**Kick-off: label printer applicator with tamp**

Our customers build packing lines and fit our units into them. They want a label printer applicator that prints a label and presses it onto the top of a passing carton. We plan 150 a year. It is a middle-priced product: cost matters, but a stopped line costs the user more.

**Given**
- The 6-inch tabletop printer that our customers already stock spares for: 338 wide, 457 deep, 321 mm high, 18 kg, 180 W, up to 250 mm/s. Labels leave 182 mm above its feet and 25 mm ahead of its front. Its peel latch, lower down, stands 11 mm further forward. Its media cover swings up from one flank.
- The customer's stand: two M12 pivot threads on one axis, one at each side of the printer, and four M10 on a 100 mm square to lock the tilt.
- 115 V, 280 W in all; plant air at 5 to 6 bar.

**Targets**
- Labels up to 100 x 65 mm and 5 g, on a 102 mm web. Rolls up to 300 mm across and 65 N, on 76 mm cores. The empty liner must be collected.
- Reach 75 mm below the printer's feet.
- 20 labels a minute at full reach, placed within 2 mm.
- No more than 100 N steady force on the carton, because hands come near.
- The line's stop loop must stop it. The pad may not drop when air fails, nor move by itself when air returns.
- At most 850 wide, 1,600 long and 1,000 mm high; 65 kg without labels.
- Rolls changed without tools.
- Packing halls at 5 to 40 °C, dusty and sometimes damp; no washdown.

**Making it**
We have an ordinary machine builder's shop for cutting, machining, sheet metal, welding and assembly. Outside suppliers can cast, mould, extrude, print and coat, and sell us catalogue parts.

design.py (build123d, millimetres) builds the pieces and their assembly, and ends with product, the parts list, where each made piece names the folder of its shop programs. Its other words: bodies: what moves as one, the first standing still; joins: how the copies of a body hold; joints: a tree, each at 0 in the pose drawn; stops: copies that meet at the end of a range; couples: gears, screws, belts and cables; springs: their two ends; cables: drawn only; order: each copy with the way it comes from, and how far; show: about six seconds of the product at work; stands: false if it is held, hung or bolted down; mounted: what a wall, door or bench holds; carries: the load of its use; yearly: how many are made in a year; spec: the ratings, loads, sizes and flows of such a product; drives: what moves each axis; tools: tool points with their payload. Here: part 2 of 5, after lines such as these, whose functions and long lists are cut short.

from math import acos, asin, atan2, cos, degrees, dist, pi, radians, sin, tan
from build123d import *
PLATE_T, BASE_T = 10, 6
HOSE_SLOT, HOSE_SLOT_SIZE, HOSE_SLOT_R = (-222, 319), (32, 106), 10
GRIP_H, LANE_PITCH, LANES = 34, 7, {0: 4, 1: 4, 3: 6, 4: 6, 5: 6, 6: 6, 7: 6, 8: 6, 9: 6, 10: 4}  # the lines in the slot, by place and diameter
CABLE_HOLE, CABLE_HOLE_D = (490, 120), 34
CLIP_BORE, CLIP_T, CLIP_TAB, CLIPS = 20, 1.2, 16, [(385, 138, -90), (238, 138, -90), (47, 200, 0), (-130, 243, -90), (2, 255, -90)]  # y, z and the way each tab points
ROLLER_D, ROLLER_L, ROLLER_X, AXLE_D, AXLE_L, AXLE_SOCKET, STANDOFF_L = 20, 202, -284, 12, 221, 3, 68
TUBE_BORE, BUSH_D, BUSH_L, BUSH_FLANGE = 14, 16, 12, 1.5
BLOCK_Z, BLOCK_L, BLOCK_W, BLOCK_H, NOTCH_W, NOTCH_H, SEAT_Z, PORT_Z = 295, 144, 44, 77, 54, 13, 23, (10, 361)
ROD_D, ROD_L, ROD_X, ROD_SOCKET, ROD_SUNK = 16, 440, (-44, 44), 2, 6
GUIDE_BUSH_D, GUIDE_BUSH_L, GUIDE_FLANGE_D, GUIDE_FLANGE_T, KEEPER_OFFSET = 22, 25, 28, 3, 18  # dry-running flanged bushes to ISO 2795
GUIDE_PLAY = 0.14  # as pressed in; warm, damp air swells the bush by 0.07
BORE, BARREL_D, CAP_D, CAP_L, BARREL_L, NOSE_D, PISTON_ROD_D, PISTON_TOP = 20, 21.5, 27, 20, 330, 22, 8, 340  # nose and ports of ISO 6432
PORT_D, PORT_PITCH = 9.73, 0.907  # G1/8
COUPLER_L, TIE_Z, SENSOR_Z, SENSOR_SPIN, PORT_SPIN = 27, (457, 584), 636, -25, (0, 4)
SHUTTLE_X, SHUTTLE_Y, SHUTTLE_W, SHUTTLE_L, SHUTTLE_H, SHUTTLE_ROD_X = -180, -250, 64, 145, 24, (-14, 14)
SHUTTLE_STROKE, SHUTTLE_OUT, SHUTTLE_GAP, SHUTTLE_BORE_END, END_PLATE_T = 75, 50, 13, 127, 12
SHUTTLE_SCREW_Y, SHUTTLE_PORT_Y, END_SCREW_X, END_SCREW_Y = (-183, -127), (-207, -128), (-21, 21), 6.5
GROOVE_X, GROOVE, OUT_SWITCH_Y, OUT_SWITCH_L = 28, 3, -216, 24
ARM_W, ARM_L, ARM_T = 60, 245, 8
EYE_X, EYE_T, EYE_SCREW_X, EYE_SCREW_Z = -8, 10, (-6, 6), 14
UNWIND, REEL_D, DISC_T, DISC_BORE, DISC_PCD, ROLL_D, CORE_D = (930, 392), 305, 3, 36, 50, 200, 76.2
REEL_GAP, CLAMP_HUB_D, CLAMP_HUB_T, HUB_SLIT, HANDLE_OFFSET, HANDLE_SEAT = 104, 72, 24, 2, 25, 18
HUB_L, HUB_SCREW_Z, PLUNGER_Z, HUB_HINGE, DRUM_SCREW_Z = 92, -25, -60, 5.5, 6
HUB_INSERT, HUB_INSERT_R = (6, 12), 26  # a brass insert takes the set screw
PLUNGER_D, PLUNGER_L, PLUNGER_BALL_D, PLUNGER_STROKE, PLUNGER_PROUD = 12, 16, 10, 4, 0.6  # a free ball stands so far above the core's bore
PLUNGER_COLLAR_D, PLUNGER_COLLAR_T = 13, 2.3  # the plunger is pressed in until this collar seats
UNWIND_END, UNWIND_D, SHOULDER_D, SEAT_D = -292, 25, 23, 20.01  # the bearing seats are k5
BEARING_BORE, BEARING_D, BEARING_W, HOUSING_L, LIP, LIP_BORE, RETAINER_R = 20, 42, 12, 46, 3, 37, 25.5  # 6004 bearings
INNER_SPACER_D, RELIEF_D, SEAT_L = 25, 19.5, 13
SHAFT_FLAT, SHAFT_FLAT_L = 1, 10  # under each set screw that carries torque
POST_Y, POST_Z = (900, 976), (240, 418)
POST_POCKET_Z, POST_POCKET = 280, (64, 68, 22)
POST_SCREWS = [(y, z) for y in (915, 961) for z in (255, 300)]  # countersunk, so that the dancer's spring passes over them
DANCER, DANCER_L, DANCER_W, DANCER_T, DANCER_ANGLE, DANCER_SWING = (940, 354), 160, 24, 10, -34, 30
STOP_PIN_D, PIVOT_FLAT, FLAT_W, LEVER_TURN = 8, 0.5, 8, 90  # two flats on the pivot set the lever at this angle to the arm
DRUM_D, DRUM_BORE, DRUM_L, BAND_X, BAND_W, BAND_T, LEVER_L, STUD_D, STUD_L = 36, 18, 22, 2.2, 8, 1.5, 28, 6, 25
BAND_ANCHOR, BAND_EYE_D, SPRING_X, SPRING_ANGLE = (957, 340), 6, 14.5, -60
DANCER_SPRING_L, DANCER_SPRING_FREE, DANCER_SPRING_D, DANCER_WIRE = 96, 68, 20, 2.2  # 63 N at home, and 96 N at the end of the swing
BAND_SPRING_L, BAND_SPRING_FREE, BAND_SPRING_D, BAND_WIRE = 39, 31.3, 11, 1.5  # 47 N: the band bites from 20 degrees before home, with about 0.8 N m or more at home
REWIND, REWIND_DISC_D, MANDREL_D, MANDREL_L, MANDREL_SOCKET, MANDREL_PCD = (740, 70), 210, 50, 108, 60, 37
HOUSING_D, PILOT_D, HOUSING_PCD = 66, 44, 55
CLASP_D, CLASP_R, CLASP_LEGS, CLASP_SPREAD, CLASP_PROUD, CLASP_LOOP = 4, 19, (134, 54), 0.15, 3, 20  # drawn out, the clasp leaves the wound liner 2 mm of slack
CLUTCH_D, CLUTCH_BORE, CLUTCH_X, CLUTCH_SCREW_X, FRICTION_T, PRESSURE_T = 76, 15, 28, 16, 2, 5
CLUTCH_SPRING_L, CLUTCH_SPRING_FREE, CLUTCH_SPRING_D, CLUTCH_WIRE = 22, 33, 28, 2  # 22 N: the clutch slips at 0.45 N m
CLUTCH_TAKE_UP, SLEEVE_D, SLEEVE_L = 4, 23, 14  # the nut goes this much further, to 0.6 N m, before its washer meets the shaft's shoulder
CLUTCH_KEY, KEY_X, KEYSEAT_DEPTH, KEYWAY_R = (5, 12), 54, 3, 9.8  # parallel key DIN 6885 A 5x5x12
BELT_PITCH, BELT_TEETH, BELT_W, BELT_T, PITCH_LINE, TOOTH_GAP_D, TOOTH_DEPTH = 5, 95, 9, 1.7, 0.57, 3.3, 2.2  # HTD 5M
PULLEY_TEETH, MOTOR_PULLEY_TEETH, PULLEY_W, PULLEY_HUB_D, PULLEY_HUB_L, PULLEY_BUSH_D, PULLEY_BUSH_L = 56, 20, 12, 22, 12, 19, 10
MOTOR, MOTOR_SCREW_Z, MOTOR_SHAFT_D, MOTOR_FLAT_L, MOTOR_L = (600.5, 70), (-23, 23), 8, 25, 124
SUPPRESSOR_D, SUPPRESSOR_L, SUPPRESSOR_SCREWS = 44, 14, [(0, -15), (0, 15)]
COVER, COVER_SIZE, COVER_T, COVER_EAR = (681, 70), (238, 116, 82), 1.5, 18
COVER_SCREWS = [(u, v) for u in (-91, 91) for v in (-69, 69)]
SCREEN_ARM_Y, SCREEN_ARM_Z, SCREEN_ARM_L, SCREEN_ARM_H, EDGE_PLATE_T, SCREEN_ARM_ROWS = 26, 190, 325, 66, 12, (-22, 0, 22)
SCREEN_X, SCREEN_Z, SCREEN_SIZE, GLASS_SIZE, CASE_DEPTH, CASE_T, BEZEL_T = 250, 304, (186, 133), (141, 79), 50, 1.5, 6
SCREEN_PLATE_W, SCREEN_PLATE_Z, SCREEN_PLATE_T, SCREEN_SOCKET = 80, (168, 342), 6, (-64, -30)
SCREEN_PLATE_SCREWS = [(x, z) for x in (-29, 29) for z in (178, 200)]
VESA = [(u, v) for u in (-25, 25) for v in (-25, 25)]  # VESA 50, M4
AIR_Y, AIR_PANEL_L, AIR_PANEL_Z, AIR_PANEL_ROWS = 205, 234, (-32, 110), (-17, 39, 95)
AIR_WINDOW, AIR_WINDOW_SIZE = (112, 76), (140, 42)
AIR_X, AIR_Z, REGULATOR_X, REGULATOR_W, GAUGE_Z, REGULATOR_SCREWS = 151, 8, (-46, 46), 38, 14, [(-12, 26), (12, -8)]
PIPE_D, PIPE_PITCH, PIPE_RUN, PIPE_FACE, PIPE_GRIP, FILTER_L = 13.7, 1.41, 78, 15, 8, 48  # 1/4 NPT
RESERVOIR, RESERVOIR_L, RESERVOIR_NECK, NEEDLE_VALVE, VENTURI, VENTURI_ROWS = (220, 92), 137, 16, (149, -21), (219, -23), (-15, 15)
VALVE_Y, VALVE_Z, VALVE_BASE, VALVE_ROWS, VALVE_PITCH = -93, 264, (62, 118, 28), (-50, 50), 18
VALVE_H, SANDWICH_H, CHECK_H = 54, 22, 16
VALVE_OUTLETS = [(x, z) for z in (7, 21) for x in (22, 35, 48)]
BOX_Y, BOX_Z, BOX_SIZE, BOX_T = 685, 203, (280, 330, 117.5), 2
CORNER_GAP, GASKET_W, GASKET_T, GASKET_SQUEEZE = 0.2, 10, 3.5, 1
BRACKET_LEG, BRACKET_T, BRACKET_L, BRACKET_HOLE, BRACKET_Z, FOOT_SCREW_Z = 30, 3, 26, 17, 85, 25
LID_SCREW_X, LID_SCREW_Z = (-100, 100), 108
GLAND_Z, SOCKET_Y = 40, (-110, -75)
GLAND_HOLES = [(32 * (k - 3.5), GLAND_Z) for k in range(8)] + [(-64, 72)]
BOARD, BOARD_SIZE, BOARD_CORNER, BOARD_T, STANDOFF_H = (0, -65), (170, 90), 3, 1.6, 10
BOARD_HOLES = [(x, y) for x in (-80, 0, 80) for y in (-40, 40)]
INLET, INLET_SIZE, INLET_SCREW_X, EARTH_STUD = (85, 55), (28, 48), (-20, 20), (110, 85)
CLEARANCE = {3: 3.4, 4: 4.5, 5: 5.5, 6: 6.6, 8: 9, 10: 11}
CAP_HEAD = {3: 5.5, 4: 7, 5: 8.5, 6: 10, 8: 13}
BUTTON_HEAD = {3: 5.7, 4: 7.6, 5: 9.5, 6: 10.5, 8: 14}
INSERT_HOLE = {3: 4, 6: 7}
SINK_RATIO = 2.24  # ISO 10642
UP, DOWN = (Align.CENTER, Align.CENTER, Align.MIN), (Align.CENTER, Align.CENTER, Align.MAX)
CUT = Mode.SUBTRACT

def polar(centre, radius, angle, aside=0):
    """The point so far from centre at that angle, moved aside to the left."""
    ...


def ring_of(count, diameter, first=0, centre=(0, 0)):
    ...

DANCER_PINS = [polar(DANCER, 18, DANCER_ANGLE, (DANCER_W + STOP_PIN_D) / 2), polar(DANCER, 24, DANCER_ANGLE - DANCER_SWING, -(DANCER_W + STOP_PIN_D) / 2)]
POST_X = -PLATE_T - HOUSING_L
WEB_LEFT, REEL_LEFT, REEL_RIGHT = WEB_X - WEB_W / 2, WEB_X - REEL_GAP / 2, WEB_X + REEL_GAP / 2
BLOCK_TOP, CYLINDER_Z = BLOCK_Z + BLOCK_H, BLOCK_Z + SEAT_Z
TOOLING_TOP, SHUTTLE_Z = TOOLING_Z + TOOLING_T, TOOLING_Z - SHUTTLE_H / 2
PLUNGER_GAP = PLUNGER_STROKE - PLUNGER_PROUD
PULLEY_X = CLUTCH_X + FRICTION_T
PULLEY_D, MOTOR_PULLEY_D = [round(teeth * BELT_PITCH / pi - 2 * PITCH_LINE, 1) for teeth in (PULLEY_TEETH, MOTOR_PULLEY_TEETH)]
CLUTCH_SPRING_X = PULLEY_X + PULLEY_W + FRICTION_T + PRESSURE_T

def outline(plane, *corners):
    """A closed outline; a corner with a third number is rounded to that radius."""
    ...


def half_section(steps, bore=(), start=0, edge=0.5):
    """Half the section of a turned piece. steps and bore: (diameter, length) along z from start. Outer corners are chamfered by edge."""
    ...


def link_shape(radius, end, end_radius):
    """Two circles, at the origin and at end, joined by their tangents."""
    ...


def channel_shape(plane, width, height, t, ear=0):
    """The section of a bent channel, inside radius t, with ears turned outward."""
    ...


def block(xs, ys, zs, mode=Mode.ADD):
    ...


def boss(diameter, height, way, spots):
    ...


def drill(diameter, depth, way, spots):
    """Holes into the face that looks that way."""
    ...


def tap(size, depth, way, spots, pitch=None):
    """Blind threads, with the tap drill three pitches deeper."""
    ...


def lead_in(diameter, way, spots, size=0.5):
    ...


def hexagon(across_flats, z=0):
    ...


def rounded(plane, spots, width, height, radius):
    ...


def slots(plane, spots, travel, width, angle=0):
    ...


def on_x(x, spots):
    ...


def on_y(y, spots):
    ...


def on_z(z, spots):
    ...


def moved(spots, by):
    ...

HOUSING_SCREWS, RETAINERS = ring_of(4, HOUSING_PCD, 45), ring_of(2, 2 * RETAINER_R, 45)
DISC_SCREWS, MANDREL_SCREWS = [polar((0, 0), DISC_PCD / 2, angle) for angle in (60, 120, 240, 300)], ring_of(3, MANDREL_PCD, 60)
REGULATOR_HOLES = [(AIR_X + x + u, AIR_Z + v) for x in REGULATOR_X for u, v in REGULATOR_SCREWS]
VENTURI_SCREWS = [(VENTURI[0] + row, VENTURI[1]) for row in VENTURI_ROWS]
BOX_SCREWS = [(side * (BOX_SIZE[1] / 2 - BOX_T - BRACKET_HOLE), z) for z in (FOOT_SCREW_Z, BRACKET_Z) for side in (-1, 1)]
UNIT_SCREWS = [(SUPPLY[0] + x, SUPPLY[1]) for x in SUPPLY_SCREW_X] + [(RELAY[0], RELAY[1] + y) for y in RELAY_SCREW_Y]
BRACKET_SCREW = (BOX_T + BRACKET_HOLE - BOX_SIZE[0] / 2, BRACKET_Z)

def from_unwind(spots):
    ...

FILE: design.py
def make_unwind_post():
    middle = from_unwind([(sum(POST_Y) / 2, sum(POST_Z) / 2)])
    with BuildPart() as part:
        extrude(rounded(Plane.YZ, middle, POST_Y[1] - POST_Y[0], POST_Z[1] - POST_Z[0], 3), HOUSING_L)
        drill(LIP_BORE, HOUSING_L, "-X", [(0, 0, 0)])
        drill(BEARING_D, HOUSING_L - LIP, "-X", [(0, 0, 0)])
        lead_in(BEARING_D, "-X", [(0, 0, 0)])
        extrude(rounded(Plane.YZ, from_unwind([(sum(POST_Y) / 2, POST_POCKET_Z)]), *POST_POCKET[:2], 10), POST_POCKET[2], mode=CUT)
        drill(BUSH_D, HOUSING_L, "-X", on_x(0, from_unwind([DANCER])))
        for way, x in (("-X", 0), ("+X", HOUSING_L)):
            lead_in(BUSH_D, way, on_x(x, from_unwind([DANCER])))
        tap(5, 10, "-X", on_x(0, RETAINERS))
        drill(STOP_PIN_D - 0.03, 13, "-X", on_x(0, from_unwind(DANCER_PINS)))
        tap(8, 18, "+X", on_x(HOUSING_L, from_unwind(POST_SCREWS)))
        tap(5, 11, "+X", on_x(HOUSING_L, from_unwind([BAND_ANCHOR])))
    return part.part


SPACER_GAP = HOUSING_L - LIP - 2 * BEARING_W
SEATS = [(SEAT_D, SEAT_L), (RELIEF_D, SPACER_GAP + 2 * (BEARING_W - SEAT_L)), (SEAT_D, SEAT_L - 1)]


def make_bearing_spacer():
    return ring(LIP_BORE, BEARING_D - 0.2, SPACER_GAP, 0.3)


def make_inner_spacer():
    return ring(BEARING_BORE + 0.2, INNER_SPACER_D, SPACER_GAP, 0.3)


def shaft_flats(flats, angle=0, length=SHAFT_FLAT_L):
    """Flats that face that way. flats: the height of each above the axis, and its middle along z."""
    with Locations(Rot(0, 0, angle)):
        for height, z in flats:
            block((height, 2 * height), (-height, height), (z - length / 2, z + length / 2), CUT)


DRUM_SEAT_D = DRUM_BORE - 0.03
HUB_FLAT, DRUM_FLAT = UNWIND_D / 2 - SHAFT_FLAT, DRUM_SEAT_D / 2 - SHAFT_FLAT
UNWIND_FLATS = [(HUB_FLAT, REEL_RIGHT + HUB_SCREW_Z - UNWIND_END), (DRUM_FLAT, DRUM_SCREW_Z - PLATE_T - UNWIND_END)]


def make_unwind_shaft():
    with BuildPart() as part:
        revolve(half_section([(UNWIND_D, REEL_RIGHT + DISC_T - UNWIND_END), (SHOULDER_D, POST_X - REEL_RIGHT - DISC_T),
                              *SEATS, (DRUM_SEAT_D, 1 + LIP + DRUM_L)], edge=0.5), Axis.Z)
        shaft_flats(UNWIND_FLATS, 90)
    return part.part


def make_core_hub():  # carries a 3 inch (76.2) core
    with BuildPart() as part:
        revolve(half_section([(CORE_D - 0.4, HUB_L), (DISC_BORE - 0.3, DISC_T)], [(UNWIND_D + 0.1, HUB_L + DISC_T)], -HUB_L, 1), Axis.Z)
        tap(4, 11, "+Z", on_z(0, DISC_SCREWS))
        drill(9, CORE_D / 2 - HUB_INSERT_R, "+Y", [(0, CORE_D / 2, HUB_SCREW_Z)])
        drill(INSERT_HOLE[HUB_INSERT[0]], CORE_D / 2, "+Y", [(0, CORE_D / 2, HUB_SCREW_Z)])
        for way, x in (("-X", -CORE_D / 2), ("+X", CORE_D / 2)):  # ball plungers grip the core, so that the brake holds the roll
            drill(PLUNGER_COLLAR_D + 1, PLUNGER_GAP + PLUNGER_COLLAR_T, way, [(x, 0, PLUNGER_Z)])
            drill(PLUNGER_D, PLUNGER_GAP + PLUNGER_L + 1, way, [(x, 0, PLUNGER_Z)])
    return part.part


def make_clamp_hub():
    r, middle = CLAMP_HUB_D / 2, -CLAMP_HUB_T / 2
    with BuildPart() as part:
        revolve(half_section([(CLAMP_HUB_D, CLAMP_HUB_T), (DISC_BORE - 0.3, DISC_T - 0.5)], [(UNWIND_D + 0.05, CLAMP_HUB_T + DISC_T - 0.5)], -CLAMP_HUB_T, 0.8), Axis.Z)
        for span in ((-r, 0), (UNWIND_D / 2 + HUB_HINGE, r)):  # the second slit lets the halves close
            block(span, (-HUB_SLIT / 2, HUB_SLIT / 2), (-CLAMP_HUB_T, DISC_T), CUT)
        tap(4, 11, "+Z", on_z(0, DISC_SCREWS))
        drill(CLEARANCE[6], r, "-Y", [(-HANDLE_OFFSET, -r, middle)])
        drill(13, r - HANDLE_SEAT, "-Y", [(-HANDLE_OFFSET, -r, middle)])
        drill(6, r, "+Y", [(-HANDLE_OFFSET, r, middle)])
    return part.part


def make_reel_disc():
    with BuildPart() as part:
        revolve(half_section([(REEL_D, DISC_T)], [(DISC_BORE, DISC_T)], edge=0), Axis.Z)
        drill(CLEARANCE[4], DISC_T, "-Z", on_z(0, DISC_SCREWS))
    return part.part


def make_brake_drum():
    with BuildPart() as part:
        revolve(half_section([(26, LIP + 1), (DRUM_D, DRUM_L - BAND_W - 4.6), (DRUM_D + 4, 1.5), (DRUM_D, BAND_W + 0.6), (DRUM_D + 4, 1.5)], [(DRUM_BORE, LIP + DRUM_L)], -LIP), Axis.Z)
        drill(5, DRUM_D / 2, "+Y", [(0, DRUM_D / 2, DRUM_SCREW_Z)])
    return part.part


PIVOT_L = STANDOFF_L - PLATE_T + BUSH_FLANGE + DANCER_T
PIVOT_FLATS = {180: DANCER_T / 2, LEVER_TURN: PIVOT_L - DANCER_T / 2}  # the way each faces, and its place along the pivot


def make_dancer_pivot():
    with BuildPart() as part:
        revolve(half_section([(AXLE_D, PIVOT_L)]), Axis.Z)
        for angle, z in PIVOT_FLATS.items():
            with Locations(Rot(0, 0, angle)):
                block((AXLE_D / 2 - PIVOT_FLAT, AXLE_D), (-AXLE_D, AXLE_D), (z - FLAT_W / 2, z + FLAT_W / 2), CUT)
    return part.part


def make_dancer_arm():
    with BuildPart() as part:
        extrude(slots(Plane.XY, [(DANCER_L / 2, 0)], DANCER_L, DANCER_W), DANCER_T)
        drill(AXLE_D + 0.05, DANCER_T, "-Z", [(0, 0, 0)])
        drill(CLEARANCE[8], DANCER_T, "-Z", [(DANCER_L, 0, 0)])
        drill(AXLE_D + 0.1, AXLE_SOCKET, "-Z", [(DANCER_L, 0, 0)])
        lead_in(AXLE_D + 0.1, "-Z", [(DANCER_L, 0, 0)])
        lead_in(AXLE_D + 0.05, "+Z", [(0, 0, DANCER_T)])
        drill(5, DANCER_W / 2, "-X", [(-DANCER_W / 2, 0, DANCER_T / 2)])
    return part.part


def make_brake_lever():
    with BuildPart() as part:
        extrude(link_shape(DANCER_W / 2, (-LEVER_L, 0), 7), DANCER_T)
        drill(AXLE_D + 0.05, DANCER_T, "-Z", [(0, 0, 0)])
        lead_in(AXLE_D + 0.05, "-Z", [(0, 0, 0)])
        drill(5, DANCER_T, "-Z", [(-LEVER_L, 0, 0)])
        drill(5, DANCER_W / 2, "+X", [(DANCER_W / 2, 0, DANCER_T / 2)])
    return part.part


def coil(diameter, wire, length):
    with BuildPart() as part:
        revolve(half_section([(diameter, length)], [(diameter - 2 * wire, length)], edge=0), Axis.Z)
    return part.part


def make_dancer_spring():
    return coil(DANCER_SPRING_D, DANCER_WIRE, DANCER_SPRING_L)


def make_band_spring():
    return coil(BAND_SPRING_D, BAND_WIRE, BAND_SPRING_L)


# ---------------------------------------------------------------- rewind

def make_rewind_housing():
    with BuildPart() as part:
        revolve(half_section([(HOUSING_D, HOUSING_L), (PILOT_D, 4)], [(BEARING_D, HOUSING_L - LIP), (LIP_BORE, LIP + 4)]), Axis.Z)
        tap(5, 10, "-Z", on_z(0, RETAINERS))
        tap(5, 12, "+Z", on_z(HOUSING_L, HOUSING_SCREWS))
    return part.part


REWIND_SHAFT_X = REEL_RIGHT - MANDREL_SOCKET
CLUTCH_SHOULDER_X, CLUTCH_THREAD_L = CLUTCH_SPRING_X + CLUTCH_SPRING_L - CLUTCH_TAKE_UP, 17.5
CLUTCH_SEAT_D = CLUTCH_BORE - 0.05
MANDREL_FLAT, CLUTCH_FLAT = SHOULDER_D / 2 - SHAFT_FLAT, CLUTCH_SEAT_D / 2 - SHAFT_FLAT
REWIND_FLATS = [(MANDREL_FLAT, MANDREL_SOCKET / 2), (CLUTCH_FLAT, CLUTCH_SCREW_X - REWIND_SHAFT_X)]


def make_rewind_shaft():
    width, length = CLUTCH_KEY
    with BuildPart() as part:
        revolve(half_section([(SHOULDER_D, -HOUSING_L - REWIND_SHAFT_X), *SEATS, (CLUTCH_SEAT_D, 1 + LIP + CLUTCH_SHOULDER_X), (7.6, 3), (10, CLUTCH_THREAD_L)], edge=0.6), Axis.Z)
        extrude(slots(Plane.YZ.offset(CLUTCH_BORE / 2 - KEYSEAT_DEPTH), [(0, KEY_X - REWIND_SHAFT_X)], length - width, width, 90), KEYSEAT_DEPTH, mode=CUT)
        shaft_flats(REWIND_FLATS)
    return part.part


CLASP_Y = MANDREL_D / 2 + CLASP_PROUD - CLASP_D / 2


def make_mandrel():
    with BuildPart() as part:
        revolve(half_section([(MANDREL_D, MANDREL_L)], [(0, MANDREL_L - MANDREL_SOCKET), (SHOULDER_D + 0.05, MANDREL_SOCKET)], -MANDREL_L), Axis.Z)
        block((-2.25, 2.25), (CLASP_Y - CLASP_D / 2 + CLASP_SPREAD, MANDREL_D), (-MANDREL_L, 0), CUT)  # the clasp pins the liner in this groove
        drill(CLASP_D + 0.5, 38, "-Z", [(0, CLASP_Y - 2 * CLASP_R - 0.25 - CLASP_SPREAD, -MANDREL_L)])
        tap(4, 11, "+Z", on_z(0, MANDREL_SCREWS))
        drill(6, MANDREL_D / 2, "+X", [(MANDREL_D / 2, 0, -MANDREL_SOCKET / 2)])
    return part.part


def make_liner_clasp():
    long, short = CLASP_LEGS
    with BuildPart() as part:
        with BuildLine(Plane.YZ) as path:
            Line((0, long), (0, 0))
            ThreePointArc((0, 0), (-CLASP_R, -CLASP_R), (-2 * CLASP_R, 0))
            Line((-2 * CLASP_R, 0), (-2 * CLASP_R, short))
        with BuildSketch(Plane.XY.offset(long)):
            Circle(CLASP_D / 2)
        sweep(path=path.line)
    return part.part


def make_rewind_disc():
    with BuildPart() as part:
        revolve(half_section([(REWIND_DISC_D, DISC_T)], [(SHOULDER_D + 0.5, DISC_T)], edge=0), Axis.Z)
        drill(CLEARANCE[4], DISC_T, "-Z", on_z(0, MANDREL_SCREWS))
        drill(CLASP_D + 0.5, DISC_T, "-Z", [(0, CLASP_Y, 0)])  # takes the clasp's tip
    return part.part


def make_clutch_hub():
    with BuildPart() as part:
        revolve(half_section([(26, CLUTCH_X + LIP - 6), (CLUTCH_D, 6)], [(CLUTCH_BORE, CLUTCH_X + LIP)], -LIP), Axis.Z)
        drill(5, 13, "+Y", [(0, 13, CLUTCH_SCREW_X)])
    return part.part


def make_friction_disc():
    with BuildPart() as part:
        revolve(half_section([(CLUTCH_D, FRICTION_T)], [(CLUTCH_BORE + 0.4, FRICTION_T)], edge=0), Axis.Z)
    return part.part


def tooth_gaps(teeth, diameter):
    return ring_of(teeth, diameter - 2 * TOOTH_DEPTH + TOOTH_GAP_D)


def make_clutch_pulley():
    with BuildPart() as part:
        Cylinder(PULLEY_D / 2, PULLEY_W, align=UP)
        drill(TOOTH_GAP_D, PULLEY_W, "-Z", on_z(0, tooth_gaps(PULLEY_TEETH, PULLEY_D)))
        drill(PULLEY_BUSH_D, PULLEY_W, "-Z", [(0, 0, 0)])
        lead_in(PULLEY_BUSH_D, "+Z", [(0, 0, PULLEY_W)])
    return part.part


def make_pressure_plate():
    length, way = PRESSURE_T + SLEEVE_L, (CLUTCH_KEY[0] + 0.1) / 2
    with BuildPart() as part:
        revolve(half_section([(CLUTCH_D, PRESSURE_T), (SLEEVE_D, SLEEVE_L)], [(CLUTCH_BORE + 0.1, length)]), Axis.Z)
        block((0, KEYWAY_R), (-way, way), (0, length), CUT)  # slides along the shaft's key as the discs wear
    return part.part


def make_clutch_spring():
    return coil(CLUTCH_SPRING_D, CLUTCH_WIRE, CLUTCH_SPRING_L)


def tray(length, width, height, t, ear=0):
    """A four-sided tray with open corners."""
    extrude(channel_shape(Plane.XZ, length, height, t), width / 2 - 2 * t, both=True)
    extrude(channel_shape(Plane.YZ, width, height, t, ear), length / 2 - 2 * t, both=True)


def make_belt_cover():
    with BuildPart() as part:
        tray(*COVER_SIZE, COVER_T, COVER_EAR)
        drill(CLEARANCE[4] + 0.5, COVER_T, "+Z", on_z(COVER_SIZE[2], COVER_SCREWS))
    return part.part


# ---------------------------------------------------------------- touchscreen, air panel and control box

def make_screen_arm():
    with BuildPart() as part:
        block((0, SCREEN_ARM_L), (-EDGE_PLATE_T / 2, EDGE_PLATE_T / 2), (-SCREEN_ARM_H / 2, SCREEN_ARM_H / 2))
        tap(6, 18, "-X", [(0, 0, row) for row in SCREEN_ARM_ROWS])
        drill(5, EDGE_PLATE_T, "-Y", on_y(-EDGE_PLATE_T / 2, moved(SCREEN_PLATE_SCREWS, (SCREEN_X - PLATE_T, -SCREEN_ARM_Z))))
    return part.part


def make_screen_plate():
    low, high = SCREEN_PLATE_Z
    with BuildPart() as part:
        extrude(rounded(Plane.XZ, [(0, (low + high) / 2 - SCREEN_Z)], SCREEN_PLATE_W, high - low, 2), -SCREEN_PLATE_T)
        drill(CLEARANCE[5], SCREEN_PLATE_T, "-Y", on_y(0, moved(SCREEN_PLATE_SCREWS, (0, -SCREEN_Z))))
        drill(CLEARANCE[4], SCREEN_PLATE_T, "-Y", on_y(0, VESA))
    return part.part


def make_screen_case():
    with BuildPart() as part:  # its corners are left open
        tray(SCREEN_SIZE[0] - 2, SCREEN_SIZE[1] - 2, CASE_DEPTH, CASE_T)
        drill(CLEARANCE[4], CASE_T, "-Z", on_z(0, VESA))
        drill(22, CASE_T, "-Z", on_z(0, [SCREEN_SOCKET]))
    return part.part


def make_air_panel():
    low, high = AIR_PANEL_Z
    here = lambda spots: on_y(0, moved(spots, (-PLATE_T, 0)))
    with BuildPart() as part:
        extrude(outline(Plane.XZ, (0, low), (AIR_PANEL_L, low, 4), (AIR_PANEL_L, high, 4), (0, high)), EDGE_PLATE_T, dir=(0, 1, 0))
        tap(6, 18, "-X", [(0, EDGE_PLATE_T / 2, z) for z in AIR_PANEL_ROWS])
        extrude(rounded(Plane.XZ, [AIR_WINDOW], *AIR_WINDOW_SIZE, 12), -EDGE_PLATE_T, mode=CUT)
        drill(CLEARANCE[5], EDGE_PLATE_T, "-Y", here(REGULATOR_HOLES))  # wide, for the scatter of the tee's taper threads
        drill(CLEARANCE[4], EDGE_PLATE_T, "-Y", here(VENTURI_SCREWS))
        drill(RESERVOIR_NECK, EDGE_PLATE_T, "-Y", here([RESERVOIR]))  # M16 x 1.5
        drill(10, EDGE_PLATE_T, "-Y", here([NEEDLE_VALVE]))  # M10 x 1
    return part.part


def make_control_box():  # closed all round: its walls shed the 12 W inside at 7 K
    length, width, height = BOX_SIZE
    side, rise = width / 2 - BOX_T - CORNER_GAP, (2 * BOX_T, height)
    with BuildPart() as part:
        tray(*BOX_SIZE, BOX_T)
        for way in (-1, 1):  # the walls overlap at the corners, and the seams and bend reliefs are filled with sealant
            block((way * (length / 2 - BOX_T), way * length / 2), (-side, side), rise)
            block((-length / 2, length / 2), (way * (width / 2 - BOX_T), way * width / 2), rise)
        drill(CLEARANCE[5] + 0.5, BOX_T, "-X", on_x(-length / 2, BOX_SCREWS))
        drill(16.3, BOX_T, "+X", [(length / 2, y, GLAND_Z) for y in SOCKET_Y])
        drill(16.3, BOX_T, "-Y", on_y(-width / 2, GLAND_HOLES))
        for way, y in (("-Y", -width / 2), ("+Y", width / 2)):
            drill(5.4, BOX_T, way, [(x, y, LID_SCREW_Z) for x in LID_SCREW_X])  # M4 clinch nuts
            drill(CLEARANCE[4] + 0.5, BOX_T, way, on_y(y, [BRACKET_SCREW]))
        extrude(rounded(Plane.XZ.offset(-width / 2), [INLET], INLET_SIZE[0] + 0.5, INLET_SIZE[1] + 0.5, 1), BOX_T, mode=CUT)  # IEC 60320 C14 module
        drill(CLEARANCE[3], BOX_T, "+Y", [(INLET[0] + x, width / 2, INLET[1]) for x in INLET_SCREW_X])
        drill(4.2, BOX_T, "-Z", on_z(0, moved(BOARD_HOLES, BOARD)))  # M3 standoffs
        drill(CLEARANCE[3], BOX_T, "-Z", on_z(0, UNIT_SCREWS))
        drill(CLEARANCE[4], BOX_T, "-Z", on_z(0, [EARTH_STUD]))  # masked from the paint
    return part.part


def make_corner_bracket():  # ties the box's front and rear walls to the wall that it hangs by
    leg, t = BRACKET_LEG, BRACKET_T
    with BuildPart() as part:
        extrude(outline(Plane.XY, (0, 0), (leg, 0), (leg, t), (t, t), (t, leg), (0, leg)), BRACKET_L / 2, both=True)
        drill(CLEARANCE[5], t, "-X", [(0, BRACKET_HOLE, 0)])
        drill(CLEARANCE[4], t, "-Y", [(BRACKET_HOLE, 0, 0)])
    return part.part


LID_W, LID_H = BOX_SIZE[1] + 2 * BOX_T, BOX_SIZE[2] + GASKET_T - GASKET_SQUEEZE + BOX_T
LID_SCREW_DROP = LID_H - LID_SCREW_Z


def make_box_lid():
    with BuildPart() as part:
        extrude(channel_shape(Plane.YZ, LID_W, 23, BOX_T), BOX_SIZE[0] / 2, both=True)
        for way, y in (("-Y", -LID_W / 2), ("+Y", LID_W / 2)):
            drill(CLEARANCE[4] + 0.5, BOX_T, way, [(x, y, LID_SCREW_DROP) for x in LID_SCREW_X])
        drill(CLEARANCE[4], BOX_T, "-Z", [(EARTH_STUD[0], -EARTH_STUD[1], 0)])  # masked from the paint
    return part.part


def make_lid_gasket():
    length, width, _ = BOX_SIZE
    with BuildPart() as part:
        extrude(outline(Plane.YZ, (-width / 2, 0, BOX_T), (width / 2, 0, BOX_T), (width / 2, GASKET_T), (-width / 2, GASKET_T)), length / 2, both=True)
        extrude(rounded(Plane.XY, [(0, 0)], length - 2 * GASKET_W, width - 2 * GASKET_W, 1), GASKET_T, mode=CUT)
    return part.part


def make_controller_board():
    with BuildPart() as part:
        extrude(rounded(Plane.XY, [(0, 0)], *BOARD_SIZE, BOARD_CORNER), BOARD_T)
        drill(3.2, BOARD_T, "-Z", on_z(0, BOARD_HOLES))
    return part.part


# ---------------------------------------------------------------- standard parts

def socket(size, top, depth):
    extrude(hexagon(size, top), -depth, mode=CUT)


KEY = {3: 2, 4: 2.5, 5: 3, 6: 4, 8: 5}


def cap_screw(size, length):
    with BuildPart() as part:
        revolve(half_section([(size, length), (CAP_HEAD[size], size)], start=-length, edge=0.1 * size), Axis.Z)
        socket(KEY[size] + (0.5 if size < 5 else 1), size, 0.55 * size)
    return part.part


def button_screw(size, length, flange=0):
    r, h = BUTTON_HEAD[size] / 2, 0.55 * size
    with BuildPart() as part:
        with BuildSketch(Plane.XZ):
            with BuildLine():
                Polyline((0.4 * size, h), (0, h), (0, -length), (size / 2, -length), (size / 2, 0), (r, 0), (r, 0.15 * h))
                RadiusArc((r, 0.15 * h), (0.4 * size, h), -size)
            make_face()
        revolve(axis=Axis.Z)
        if flange:
            boss(flange, 1, "+Z", [(0, 0, 0)])
        socket(KEY[size], h, 0.35 * size)
    return part.part


def flat_screw(size, length):
    r = SINK_RATIO * size / 2
    with BuildPart() as part:
        revolve(outline(Plane.XZ, (0, -length), (size / 2, -length), (size / 2, size / 2 - r), (r, 0), (0, 0)), Axis.Z)
        socket(KEY[size], 0, 0.44 * size)
    return part.part


def set_screw(size, length):
    with BuildPart() as part:
        revolve(half_section([(size, length)], start=-length, edge=0.12 * size), Axis.Z)
        socket(size / 2, 0, 0.39 * length)
    return part.part


def ring(bore, outside, height, edge=0):
    with BuildPart() as part:
        revolve(half_section([(outside, height)], [(bore, height)], edge=edge), Axis.Z)
    return part.part


def nut(size, across_flats, height, collar=0):
    with BuildPart() as part:
        extrude(hexagon(across_flats), height)
        if collar:
            boss(across_flats - 1, collar, "+Z", [(0, 0, height)])
        drill(size, height + collar, "-Z", [(0, 0, 0)])
    return part.part


def dowel(diameter, length):
    with BuildPart() as part:
        revolve(half_section([(diameter, length)], edge=0.1 * diameter), Axis.Z)
    return part.part


def insert(size, length):
    with BuildPart() as part:
        revolve(half_section([(INSERT_HOLE[size], length)], [(size, length)], -length, 0), Axis.Z)
    return part.part


def make_ball_plunger():
    with BuildPart() as part:
        revolve(half_section([(PLUNGER_D + 0.08, PLUNGER_L - PLUNGER_COLLAR_T), (PLUNGER_COLLAR_D, PLUNGER_COLLAR_T)],
                             [(0, PLUNGER_L - PLUNGER_BALL_D), (PLUNGER_BALL_D, PLUNGER_BALL_D)], -PLUNGER_L - PLUNGER_GAP, 0.6), Axis.Z)
    return part.part


def make_plunger_ball():
    with BuildPart() as part:
        with Locations((0, 0, -PLUNGER_BALL_D / 2)):
            Sphere(PLUNGER_BALL_D / 2)
    return part.part


def make_slot_edging():  # keeps the hoses off the slot's edge
    (width, height), radius = HOSE_SLOT_SIZE, HOSE_SLOT_R
    with BuildPart() as part:
        for z, thickness, lip in ((-1, 1, 0.7), (0, PLATE_T, 0), (PLATE_T, 1.5, 2.5)):
            extrude(rounded(Plane.XY.offset(z), [(0, 0)], width + 2 * lip, height + 2 * lip, radius + lip), thickness)
        extrude(rounded(Plane.XY.offset(-1), [(0, 0)], width - 3, height - 3, radius - 1.5), PLATE_T + 2.5, mode=CUT)
    return part.part


def slot_lane(k):
    """The k-th place in the hose slot, from the bottom front."""
    return HOSE_SLOT[0] + LANE_PITCH * (k % 3 - 1), HOSE_SLOT[1] - HOSE_SLOT_SIZE[1] / 2 + 8 + LANE_PITCH * (k // 3)


def make_hose_grip():  # holds every line fast where it leaves the frame
    width, middle = HOSE_SLOT_SIZE[0] - 2.7, (0, (GRIP_H - HOSE_SLOT_SIZE[1] + 2.7) / 2)
    with BuildPart() as part:
        for z, thickness, lip in ((-2.5, 1.5, 1), (-1, PLATE_T + 2.5, 0), (PLATE_T + 1.5, 1.5, 1)):
            extrude(rounded(Plane.XY.offset(z), [middle], width + 2 * lip, GRIP_H + 2 * lip, HOSE_SLOT_R - 1.35 + lip), thickness)
        for k, diameter in LANES.items():
            drill(diameter, PLATE_T + 5.5, "-Z", on_z(-2.5, moved([slot_lane(k)], (-HOSE_SLOT[0], -HOSE_SLOT[1]))))
    return part.part


BUNDLE_D, BUNDLE = 16, [(0, 0), (4, 3), (-2, 4.6), (-4, 0), (-2, -4.6), (4, -3)]  # four hoses and a lead round the other lead


def make_bundle_tie():
    with BuildPart() as part:
        revolve(half_section([(BUNDLE_D + 2, 3.5)], [(BUNDLE_D, 3.5)], -1.75, 0), Axis.Z)
        block((-2.5, 2.5), (BUNDLE_D / 2 + 0.3, BUNDLE_D / 2 + 4), (-2.5, 2.5))
    return part.part


def make_cable_grommet():
    with BuildPart() as part:
        revolve(half_section([(CABLE_HOLE_D + 1.4, 1), (CABLE_HOLE_D, PLATE_T), (CABLE_HOLE_D + 5, 1.5)], [(CABLE_HOLE_D - 3, PLATE_T + 2.5)], -1, 0.3), Axis.Z)
    return part.part


CLIP_LIFT = CLIP_BORE / 2 + CLIP_T


def p_clip(bore, wall, tab, width, screw):
    lift = bore / 2 + wall
    with BuildPart() as part:
        boss(2 * lift, width, "+Y", [(0, -width / 2, lift)])
        block((0, tab + screw + 1), (-width / 2, width / 2), (0, 2 * wall))
        drill(bore, width, "-Y", [(0, -width / 2, lift)])
        drill(CLEARANCE[screw], 2 * wall, "-Z", [(tab, 0, 0)])
    return part.part


def make_guide_bush():
    with BuildPart() as part:
        revolve(half_section([(GUIDE_FLANGE_D, GUIDE_FLANGE_T), (GUIDE_BUSH_D + 0.04, GUIDE_BUSH_L - GUIDE_FLANGE_T)],
                             [(ROD_D + GUIDE_PLAY, GUIDE_BUSH_L)], edge=0.3), Axis.Z)
    return part.part


def make_clutch_key():
    width, length = CLUTCH_KEY
    with BuildPart() as part:
        extrude(slots(Plane.YZ, [(0, 0)], length - width, width, 90), width)
    return part.part


def make_motor_pulley():
    flange = (PULLEY_W - BELT_W - 1) / 2
    with BuildPart() as part:
        Cylinder(MOTOR_PULLEY_D / 2, PULLEY_W, align=UP)
        drill(TOOTH_GAP_D, PULLEY_W, "-Z", on_z(0, tooth_gaps(MOTOR_PULLEY_TEETH, MOTOR_PULLEY_D)))
        boss(MOTOR_PULLEY_D + 5, flange, "+Z", [(0, 0, 0), (0, 0, PULLEY_W - flange)])
        boss(PULLEY_HUB_D, PULLEY_HUB_L, "-Z", [(0, 0, 0)])
        drill(MOTOR_SHAFT_D + 0.05, PULLEY_HUB_L + PULLEY_W, "+Z", [(0, 0, PULLEY_W)])
        drill(5, PULLEY_HUB_D / 2, "+Y", [(0, PULLEY_HUB_D / 2, -PULLEY_HUB_L / 2)])
    return part.part


LUG_T, LUG_L = 0.8, 15


def make_ring_terminal():
    with BuildPart() as part:
        extrude(link_shape(4, (8, 0), 1.6), LUG_T)
        boss(3.6, LUG_L - 7, "+X", [(7, 0, LUG_T / 2)])
        drill(4.3, LUG_T, "-Z", [(0, 0, 0)])
    return part.part


def make_shoulder_screw():
    with BuildPart() as part:
        revolve(half_section([(5, 9.5), (STUD_D, STUD_L), (10, 4.5)], start=-9.5, edge=0.3), Axis.Z)
        socket(3, STUD_L + 4.5, 2.5)
    return part.part


def make_clinch_nut():
    with BuildPart() as part:
        revolve(half_section([(5.4, 0.9), (7.9, 2)], [(4, 2.9)], -0.9, 0), Axis.Z)
    return part.part


def make_gland():
    with BuildPart() as part:
        revolve(half_section([(16, 8), (15.2, 5.5), (21, 19.5)], [(8, 33)], -8, 1), Axis.Z)
        extrude(hexagon(19), 3.5)
        drill(8, 4, "-Z", [(0, 0, 0)])
    return part.part


def make_clamp_handle():
    with BuildPart() as part:
        revolve(half_section([(6, 40), (11, 18), (16, 14)], start=-40, edge=1), Axis.Z)
        extrude(outline(Plane.XZ, (0, 22), (8, 22), (36, 44, 1.5), (34, 49, 1.5), (0, 30)), 4, both=True)
    return part.part


# ---------------------------------------------------------------- cylinders and their fittings

CYLINDER_L = 2 * CAP_L + BARREL_L
PORT_FACE = CAP_D / 2 - 1.5


def make_tamp_cylinder():
    with BuildPart() as part:
        revolve(half_section([(NOSE_D, CAP_L), (CAP_D, CAP_L), (BARREL_D, BARREL_L), (CAP_D, CAP_L), (NOSE_D, 24)],
                             [(PISTON_ROD_D + 0.1, 2 * CAP_L + 2), (BORE, PISTON_TOP - CAP_L - 2), (0, CYLINDER_L + 24 - PISTON_TOP)], -CAP_L, 0.8), Axis.Z)
        for side in (-1, 1):
            block((8 * side, CAP_D * side), (-CAP_D, CAP_D), (CYLINDER_L, CYLINDER_L + 24), CUT)
        drill(8, CAP_D, "-X", [(-CAP_D / 2, 0, CYLINDER_L + 12)])
        for z, spin in zip(PORT_Z, PORT_SPIN):
            with Locations(Rot(0, 0, spin)):
                drill(14.5, CAP_D / 2 - PORT_FACE, "-Y", [(0, -CAP_D / 2, z)])
                drill(PORT_D, 8.5, "-Y", [(0, -CAP_D / 2, z)])
                drill(5, 1.5, "+Y", [(0, CAP_D / 2, z)])  # the air cushion's needle
        drill(2, 8, "-Z", [(0, -6, CAP_L - 5)])
        drill(2, PORT_Z[1] - PISTON_TOP, "-Z", [(0, -6, PISTON_TOP)])
    return part.part


PISTON_ROD_L = CYLINDER_Z + PISTON_TOP - TOOLING_TOP - COUPLER_L + 15


def make_tamp_piston():
    with BuildPart() as part:
        revolve(half_section([(PISTON_ROD_D, PISTON_ROD_L - 18), (BORE - 0.1, 18)], edge=0.6), Axis.Z)
    return part.part


FLOW_OFFSET, FLOW_DROP = 25, 24

def make_flow_control():
    with BuildPart() as part:
        revolve(half_section([(PORT_D, 5), (11, 17), (14, 16), (11, 3), (4, 3), (8, 6)], start=-5), Axis.Z)
        boss(12.5, FLOW_DROP - 3, "-Y", [(0, 0, FLOW_OFFSET)])
        boss(13.5, 2, "-Y", [(0, 2 - FLOW_DROP, FLOW_OFFSET)])
        boss(9, FLOW_DROP, "-Y", [(0, 0, FLOW_OFFSET)])
        drill(6, FLOW_DROP - 8, "-Y", [(0, -FLOW_DROP, FLOW_OFFSET)])
        drill(4, FLOW_DROP, "-Y", [(0, -FLOW_DROP, FLOW_OFFSET)])
        drill(5, FLOW_OFFSET + 8, "-Z", [(0, 0, -5)])
    return part.part


def make_home_switch():
    with BuildPart() as part:
        boss(BARREL_D + 1.2, 8, "+Z", [(0, 0, 22)])
        block((-8, 8), (-BARREL_D / 2 - 10, -BARREL_D / 2 + 1), (0, 31))
        boss(7, 2, "-Y", [(0, -BARREL_D / 2 - 10, 26)])
        drill(BARREL_D, 31, "-Z", [(0, 0, 0)])
    return part.part


TIED = (5, -14)


def make_cable_tie():
    with BuildPart() as part:
        extrude(link_shape(BARREL_D / 2 + 1, (2, TIED[1]), 7.5), 3.5)
        extrude(link_shape(BARREL_D / 2, (2, TIED[1]), 6.5), 3.5, mode=CUT)
    return part.part


def make_shuttle_body():
    w, h = SHUTTLE_W / 2, SHUTTLE_H / 2
    with BuildPart() as part:
        extrude(outline(Plane.XZ, (-w, -h, 1.5), (w, -h, 1.5), (w, h, 1.5), (-w, h, 1.5)), SHUTTLE_L, dir=(0, 1, 0))
        for x in (-GROOVE_X, GROOVE_X):  # switch grooves
            block((x - GROOVE / 2, x + GROOVE / 2), (0, SHUTTLE_L), (h - GROOVE, h), CUT)
            block((x - GROOVE / 2, x + GROOVE / 2), (0, SHUTTLE_L), (-h, GROOVE - h), CUT)
        drill(BORE, SHUTTLE_STROKE + 12, "+Y", [(x, SHUTTLE_BORE_END, 0) for x in SHUTTLE_ROD_X])
        drill(10.1, SHUTTLE_BORE_END, "-Y", [(x, 0, 0) for x in SHUTTLE_ROD_X])
        drill(19, 3, "-Y", [(x, 0, 0) for x in SHUTTLE_ROD_X])
        drill(6, 10, "+Z", [(0, y - SHUTTLE_Y, h) for y in SHUTTLE_SCREW_Y])
        ports = [(-w, y - SHUTTLE_Y, 0) for y in SHUTTLE_PORT_Y]
        drill(5, 5, "-X", ports)
        drill(2, w + SHUTTLE_ROD_X[1], "-X", ports)
    return part.part


def make_shuttle_rods():
    w, h, length = ARM_W / 2, SHUTTLE_H / 2, SHUTTLE_GAP + SHUTTLE_BORE_END
    with BuildPart() as part:
        extrude(outline(Plane.XZ, (-w, -h - 1), (w, -h - 1), (w, h, 1.5), (-w, h, 1.5)), END_PLATE_T, dir=(0, 1, 0))
        boss(10, length, "+Y", [(x, END_PLATE_T, 0) for x in SHUTTLE_ROD_X])
        boss(BORE - 0.1, 12, "-Y", [(x, END_PLATE_T + length, 0) for x in SHUTTLE_ROD_X])
        drill(11, 1.5, "-Y", [(x, 0, 0) for x in SHUTTLE_ROD_X])
        boss(9, 1, "-Y", [(x, 1.5, 0) for x in SHUTTLE_ROD_X])
        drill(4, 4, "-Y", [(x, 0, 0) for x in (*SHUTTLE_ROD_X, 5 - w, w - 5)])
        drill(5, 9.5, "-Z", [(x, END_SCREW_Y, -h - 1) for x in END_SCREW_X])
    return part.part


def push_in_elbow(thread, grip, body, stand, reach, needle=()):
    """A swivel elbow: its thread points to -z and its tube leaves along +y. needle: the steps of a flow control's knob."""
    with BuildPart() as part:
        revolve(half_section([(thread, grip), (body, stand + body / 2), *needle], start=-grip), Axis.Z)
        boss(body - 0.5, reach, "+Y", [(0, 0, stand)])
        drill(thread / 2, grip + stand + 3, "-Z", [(0, 0, -grip)])
        drill(6, reach - 5, "+Y", [(0, reach, stand)])
        drill(min(thread / 2 - 0.5, 5), reach, "+Y", [(0, reach, stand)])
    return part.part


SMALL_ELBOW, LARGE_ELBOW, FITTING_L = (5, 4, 10, 9, 18, [(3, 2), (6, 4)]), (PIPE_D, PIPE_GRIP, 16, 10, 20), 16


def make_pad_fitting():
    with BuildPart() as part:
        revolve(half_section([(10, 7), (11.5, FITTING_L)], start=-7), Axis.Z)
        extrude(hexagon(12), 7)
        drill(4, FITTING_L + 7, "+Z", [(0, 0, FITTING_L)])
        drill(6, 12, "+Z", [(0, 0, FITTING_L)])
    return part.part


def make_pad_eye():
    with BuildPart() as part:
        extrude(rounded(Plane.XZ, [(0, 9.5)], 20, 19, 1), EYE_T)
        drill(3.2, EYE_T, "+Y", [(x, 0, EYE_SCREW_Z) for x in EYE_SCREW_X])
        drill(4, 0.6, "-Z", [(x, -EYE_T / 2, 0) for x in (-4, 4)])
    return part.part


# ---------------------------------------------------------------- air set

REGULATOR_Z = (-16, 34)


def make_regulator():
    w = REGULATOR_W / 2
    with BuildPart() as part:
        extrude(rounded(Plane.XY.offset(REGULATOR_Z[0]), [(0, 0)], REGULATOR_W, REGULATOR_W, 4), REGULATOR_Z[1] - REGULATOR_Z[0])
        revolve(half_section([(24, 5), (28, 17)], start=REGULATOR_Z[1], edge=2), Axis.Z)
        drill(3, 14, "+Z", on_z(REGULATOR_Z[1] + 22, ring_of(10, 29)))
        for way, x in (("-X", -w), ("+X", w)):
            drill(PIPE_D, PIPE_GRIP + 2, way, [(x, 0, 0)])
        drill(6, REGULATOR_W, "+X", [(w, 0, 0)])
        drill(10, 9, "-Y", [(0, -w, GAUGE_Z)])
        drill(4, 10, "+Y", on_y(w, REGULATOR_SCREWS))
    return part.part


GAUGE_L = 24


def make_gauge():
    with BuildPart() as part:
        revolve(half_section([(10, 7), (13, 6), (37, GAUGE_L - 6)], [(0, GAUGE_L + 4), (30, 3)], -7, 1), Axis.Z)
    return part.part


def make_gauge_dial():
    with BuildPart() as part:
        Cylinder(15, 1.5, align=UP)
        with PolarLocations(12, 11, -45, 297):
            with Locations((0, 0, 1.5)):
                Box(3, 0.6, 0.6, mode=CUT)
        extrude(link_shape(1.5, polar((0, 0), 10, 140), 0.3), 2.3)
    return part.part


TEE_L = REGULATOR_X[1] - REGULATOR_W / 2


def make_pipe_tee():
    with BuildPart() as part:
        block((-TEE_L + 8, TEE_L - 8), (-PIPE_FACE, 9.5), (-9.5, 9.5))
        for way in ("-X", "+X"):
            boss(PIPE_D, TEE_L + PIPE_GRIP, way, [(0, 0, 0)])
            drill(8, 2 * TEE_L + 2 * PIPE_GRIP, "+X", [(TEE_L + PIPE_GRIP, 0, 0)])
        drill(PIPE_D, PIPE_GRIP, "-Y", [(0, -PIPE_FACE, 0)])
        drill(8, PIPE_FACE, "-Y", [(0, -PIPE_FACE, 0)])
    return part.part


NIPPLE_L = PIPE_RUN - 2 * (PIPE_FACE - PIPE_GRIP)


def make_pipe_elbow():
    with BuildPart() as part:
        extrude(outline(Plane.YZ, (-9.5, -PIPE_FACE), (PIPE_FACE, -PIPE_FACE), (PIPE_FACE, 9.5), (-9.5, 9.5, 5)), 9.5, both=True)
        for way, spot in (("+Y", (0, PIPE_FACE, 0)), ("-Z", (0, 0, -PIPE_FACE))):
            drill(PIPE_D, PIPE_GRIP, way, [spot])
            drill(8 if way == "+Y" else 7, PIPE_FACE + 4.5, way, [spot])
    return part.part


def make_filter_head():
    with BuildPart() as part:
        revolve(half_section([(40, 22), (36, 20), (26, 4)], [(30, 20), (0, 26)], -32, 1.5), Axis.Z)
        extrude(rounded(Plane.XZ, [(0, 0)], 26, 22, 4), FILTER_L / 2, both=True)
        for way, y in (("-Y", -FILTER_L / 2), ("+Y", FILTER_L / 2)):
            drill(PIPE_D, PIPE_GRIP + 2, way, [(0, y, 0)])
            drill(7, 17, way, [(0, y, 0)])
        drill(6, 14, "-Z", [(0, y, -13) for y in (-10, 10)])
    return part.part


def make_filter_bowl():
    with BuildPart() as part:
        revolve(outline(Plane.XZ, (0, -58), (4.5, -58), (4.5, -53), (6, -53), (6, -48), (14, -48, 6), (16, 0), (14, 0), (12, -46, 4), (0, -46)), Axis.Z)
    return part.part


def make_air_plug():
    with BuildPart() as part:
        revolve(half_section([(PIPE_D, PIPE_GRIP + 10), (20, 30), (16, 14), (22, 22), (12, 12), (9, 6), (11, 8)], start=-PIPE_GRIP, edge=1), Axis.Z)
        extrude(hexagon(19, 10), 12)
        drill(6, PIPE_GRIP + 102, "-Z", [(0, 0, -PIPE_GRIP)])
    return part.part


def make_reservoir():
    with BuildPart() as part:
        revolve(half_section([(RESERVOIR_NECK, EDGE_PLATE_T), (42, RESERVOIR_L - 18)],
                             [(10, 9), (6, EDGE_PLATE_T - 1), (40, RESERVOIR_L - 26)], -EDGE_PLATE_T), Axis.Z)
    return part.part


def make_reservoir_cap():
    with BuildPart() as part:
        revolve(half_section([(40, 8), (46, 13), (34, 5)], start=-8, edge=1.5), Axis.Z)
        drill(4, 3, "+Z", on_z(18, ring_of(2, 24, 15)))
    return part.part


BANJO_PORTS, BANJO_REACH = (12, 25, 38), 18


def make_banjo():
    with BuildPart() as part:
        revolve(half_section([(10, 7), (15, 47)], start=-7), Axis.Z)
        boss(11, BANJO_REACH, "+Y", [(0, 0, z) for z in BANJO_PORTS])
        drill(6, 49, "-Z", [(0, 0, -7)])
        for tube, z in zip((6, 6, 4), BANJO_PORTS):
            drill(tube, 10, "+Y", [(0, BANJO_REACH, z)])
            drill(tube - 1.5, BANJO_REACH, "+Y", [(0, BANJO_REACH, z)])
    return part.part


def make_needle_valve():
    with BuildPart() as part:
        revolve(half_section([(8, 22), (10, EDGE_PLATE_T), (13, 6)], start=-EDGE_PLATE_T - 22, edge=1), Axis.Z)
        drill(4, 12, "-Z", [(0, 0, -EDGE_PLATE_T - 22)])
        drill(4, 4, "+X", [(4, 0, -EDGE_PLATE_T - 12)])
        drill(1.5, 5, "+Z", on_z(6, ring_of(8, 13.5)))
    return part.part


def make_venturi():
    with BuildPart() as part:
        extrude(rounded(Plane.XY, [(0, 0)], 44, 16, 2), 20)
        boss(13, 24, "-X", [(-22, 0, 11)])  # muffler
        boss(10, 10, "+Z", [(x, 0, 20) for x in (-8, 8)])
        for tube, x in ((6, -8), (4, 8)):  # vacuum and supply
            drill(tube, 10, "+Z", [(x, 0, 30)])
        drill(4, 10, "-Z", [(row, 0, 0) for row in VENTURI_ROWS])
    return part.part


VALVE_FEEDS = (15, 33)


def make_valve_base():
    length, width, height = VALVE_BASE
    with BuildPart() as part:
        extrude(rounded(Plane.XY, [(length / 2, 0)], length, width, 1.5), height)
        drill(CLEARANCE[5], length, "-X", [(0, row, height / 2) for row in VALVE_ROWS])
        for way, spots in (("-Y", on_y(-width / 2 - 4, VALVE_OUTLETS)), ("+Y", [(x, width / 2 + 4, height / 2) for x in VALVE_FEEDS])):
            boss(10.5, 4, "+Y" if way == "-Y" else "-Y", spots)
            drill(6, 9, way, spots)
        boss(11, 9, "-Z", [(length - 12, y, 0) for y in (-24, 24)])  # exhaust mufflers
        block((length, length + 12), (-43, 43), (2, height))  # terminal box
    return part.part


VALVE_PLAN = (56, VALVE_PITCH - 0.6)


def make_valve():
    with BuildPart() as part:
        extrude(rounded(Plane.XY, [(0, 0)], *VALVE_PLAN, 1.5), VALVE_H)
        block((28, 38), (-7, 7), (VALVE_H - 30, VALVE_H - 6))
        boss(6, 2, "+Z", [(8, 0, VALVE_H)])
    return part.part


def make_valve_regulator():
    with BuildPart() as part:
        extrude(rounded(Plane.XY, [(0, 0)], *VALVE_PLAN, 1.5), SANDWICH_H)
        for diameter, length in ((6, 10), (4, 18)):
            boss(diameter, length, "+X", [(VALVE_PLAN[0] / 2, -4, SANDWICH_H / 2)])
        boss(9, 6, "+X", [(VALVE_PLAN[0] / 2 + 14, -4, SANDWICH_H / 2)])
    return part.part


def make_check_plate():
    with BuildPart() as part:
        extrude(rounded(Plane.XY, [(0, 0)], *VALVE_PLAN, 1.5), CHECK_H)
        boss(6, 3, "+X", [(VALVE_PLAN[0] / 2, -4, CHECK_H / 2)])  # lets the trapped air out by hand
    return part.part


# ---------------------------------------------------------------- electric units

def make_touch_panel():
    with BuildPart() as part:
        extrude(rounded(Plane.XY.offset(CASE_T), [(0, 0)], SCREEN_SIZE[0] - 14, SCREEN_SIZE[1] - 14, 3), CASE_DEPTH - CASE_T)
        extrude(rounded(Plane.XY.offset(CASE_DEPTH), [(0, 0)], *SCREEN_SIZE, 4), BEZEL_T)
        chamfer(part.faces().sort_by(Axis.Z)[-1].edges(), 1.5)
        extrude(rounded(Plane.XY.offset(CASE_DEPTH + BEZEL_T), [(0, 0)], *GLASS_SIZE, 2), -2, mode=CUT)
        drill(4, 10, "-Z", on_z(CASE_T, VESA))
        drill(12, 9, "-Z", on_z(CASE_T, [SCREEN_SOCKET]))
    return part.part


def make_screen_plug():
    with BuildPart() as part:
        revolve(half_section([(12, 8), (15, 12), (13, 14), (9, 10)], [(6, 44)], -8), Axis.Z)
    return part.part


def pane(width, height, thickness, radius=2):
    with BuildPart() as part:
        extrude(rounded(Plane.XY, [(0, 0)], width, height, radius), thickness)
    return part.part


def make_gearmotor():
    with BuildPart() as part:
        extrude(rounded(Plane.XY, [(0, 0)], 58, 58, 6), -36)
        revolve(half_section([(44, 8), (52, 80)], start=-MOTOR_L, edge=2), Axis.Z)
        boss(18, 3, "+Z", [(0, 0, 0)])
        drill(MOTOR_SHAFT_D + 0.1, 20, "+Z", [(0, 0, 3)])
        drill(14.1, 5, "+Z", [(0, 0, -6)])
        drill(6, 12, "+Z", [(0, z, 0) for z in MOTOR_SCREW_Z])
        drill(3, 8, "-Z", on_z(-MOTOR_L, SUPPRESSOR_SCREWS))
    return part.part


MOTOR_FLAT = MOTOR_SHAFT_D / 2 - SHAFT_FLAT


def make_gearmotor_shaft():
    with BuildPart() as part:
        revolve(half_section([(MOTOR_SHAFT_D, 5.1), (14, 4.8), (MOTOR_SHAFT_D, PULLEY_X + PULLEY_W + 6.1)], start=-16), Axis.Z)
        shaft_flats([(MOTOR_FLAT, PULLEY_X + PULLEY_W - MOTOR_FLAT_L / 2)], 90, MOTOR_FLAT_L)
    return part.part


def make_motor_suppressor():  # keeps the brushes' noise out of the cable; its screws bond its capacitors to the motor's can
    with BuildPart() as part:
        revolve(half_section([(SUPPRESSOR_D, SUPPRESSOR_L)], edge=1), Axis.Z)
        drill(CLEARANCE[3], SUPPRESSOR_L, "-Z", on_z(0, SUPPRESSOR_SCREWS))
    return part.part
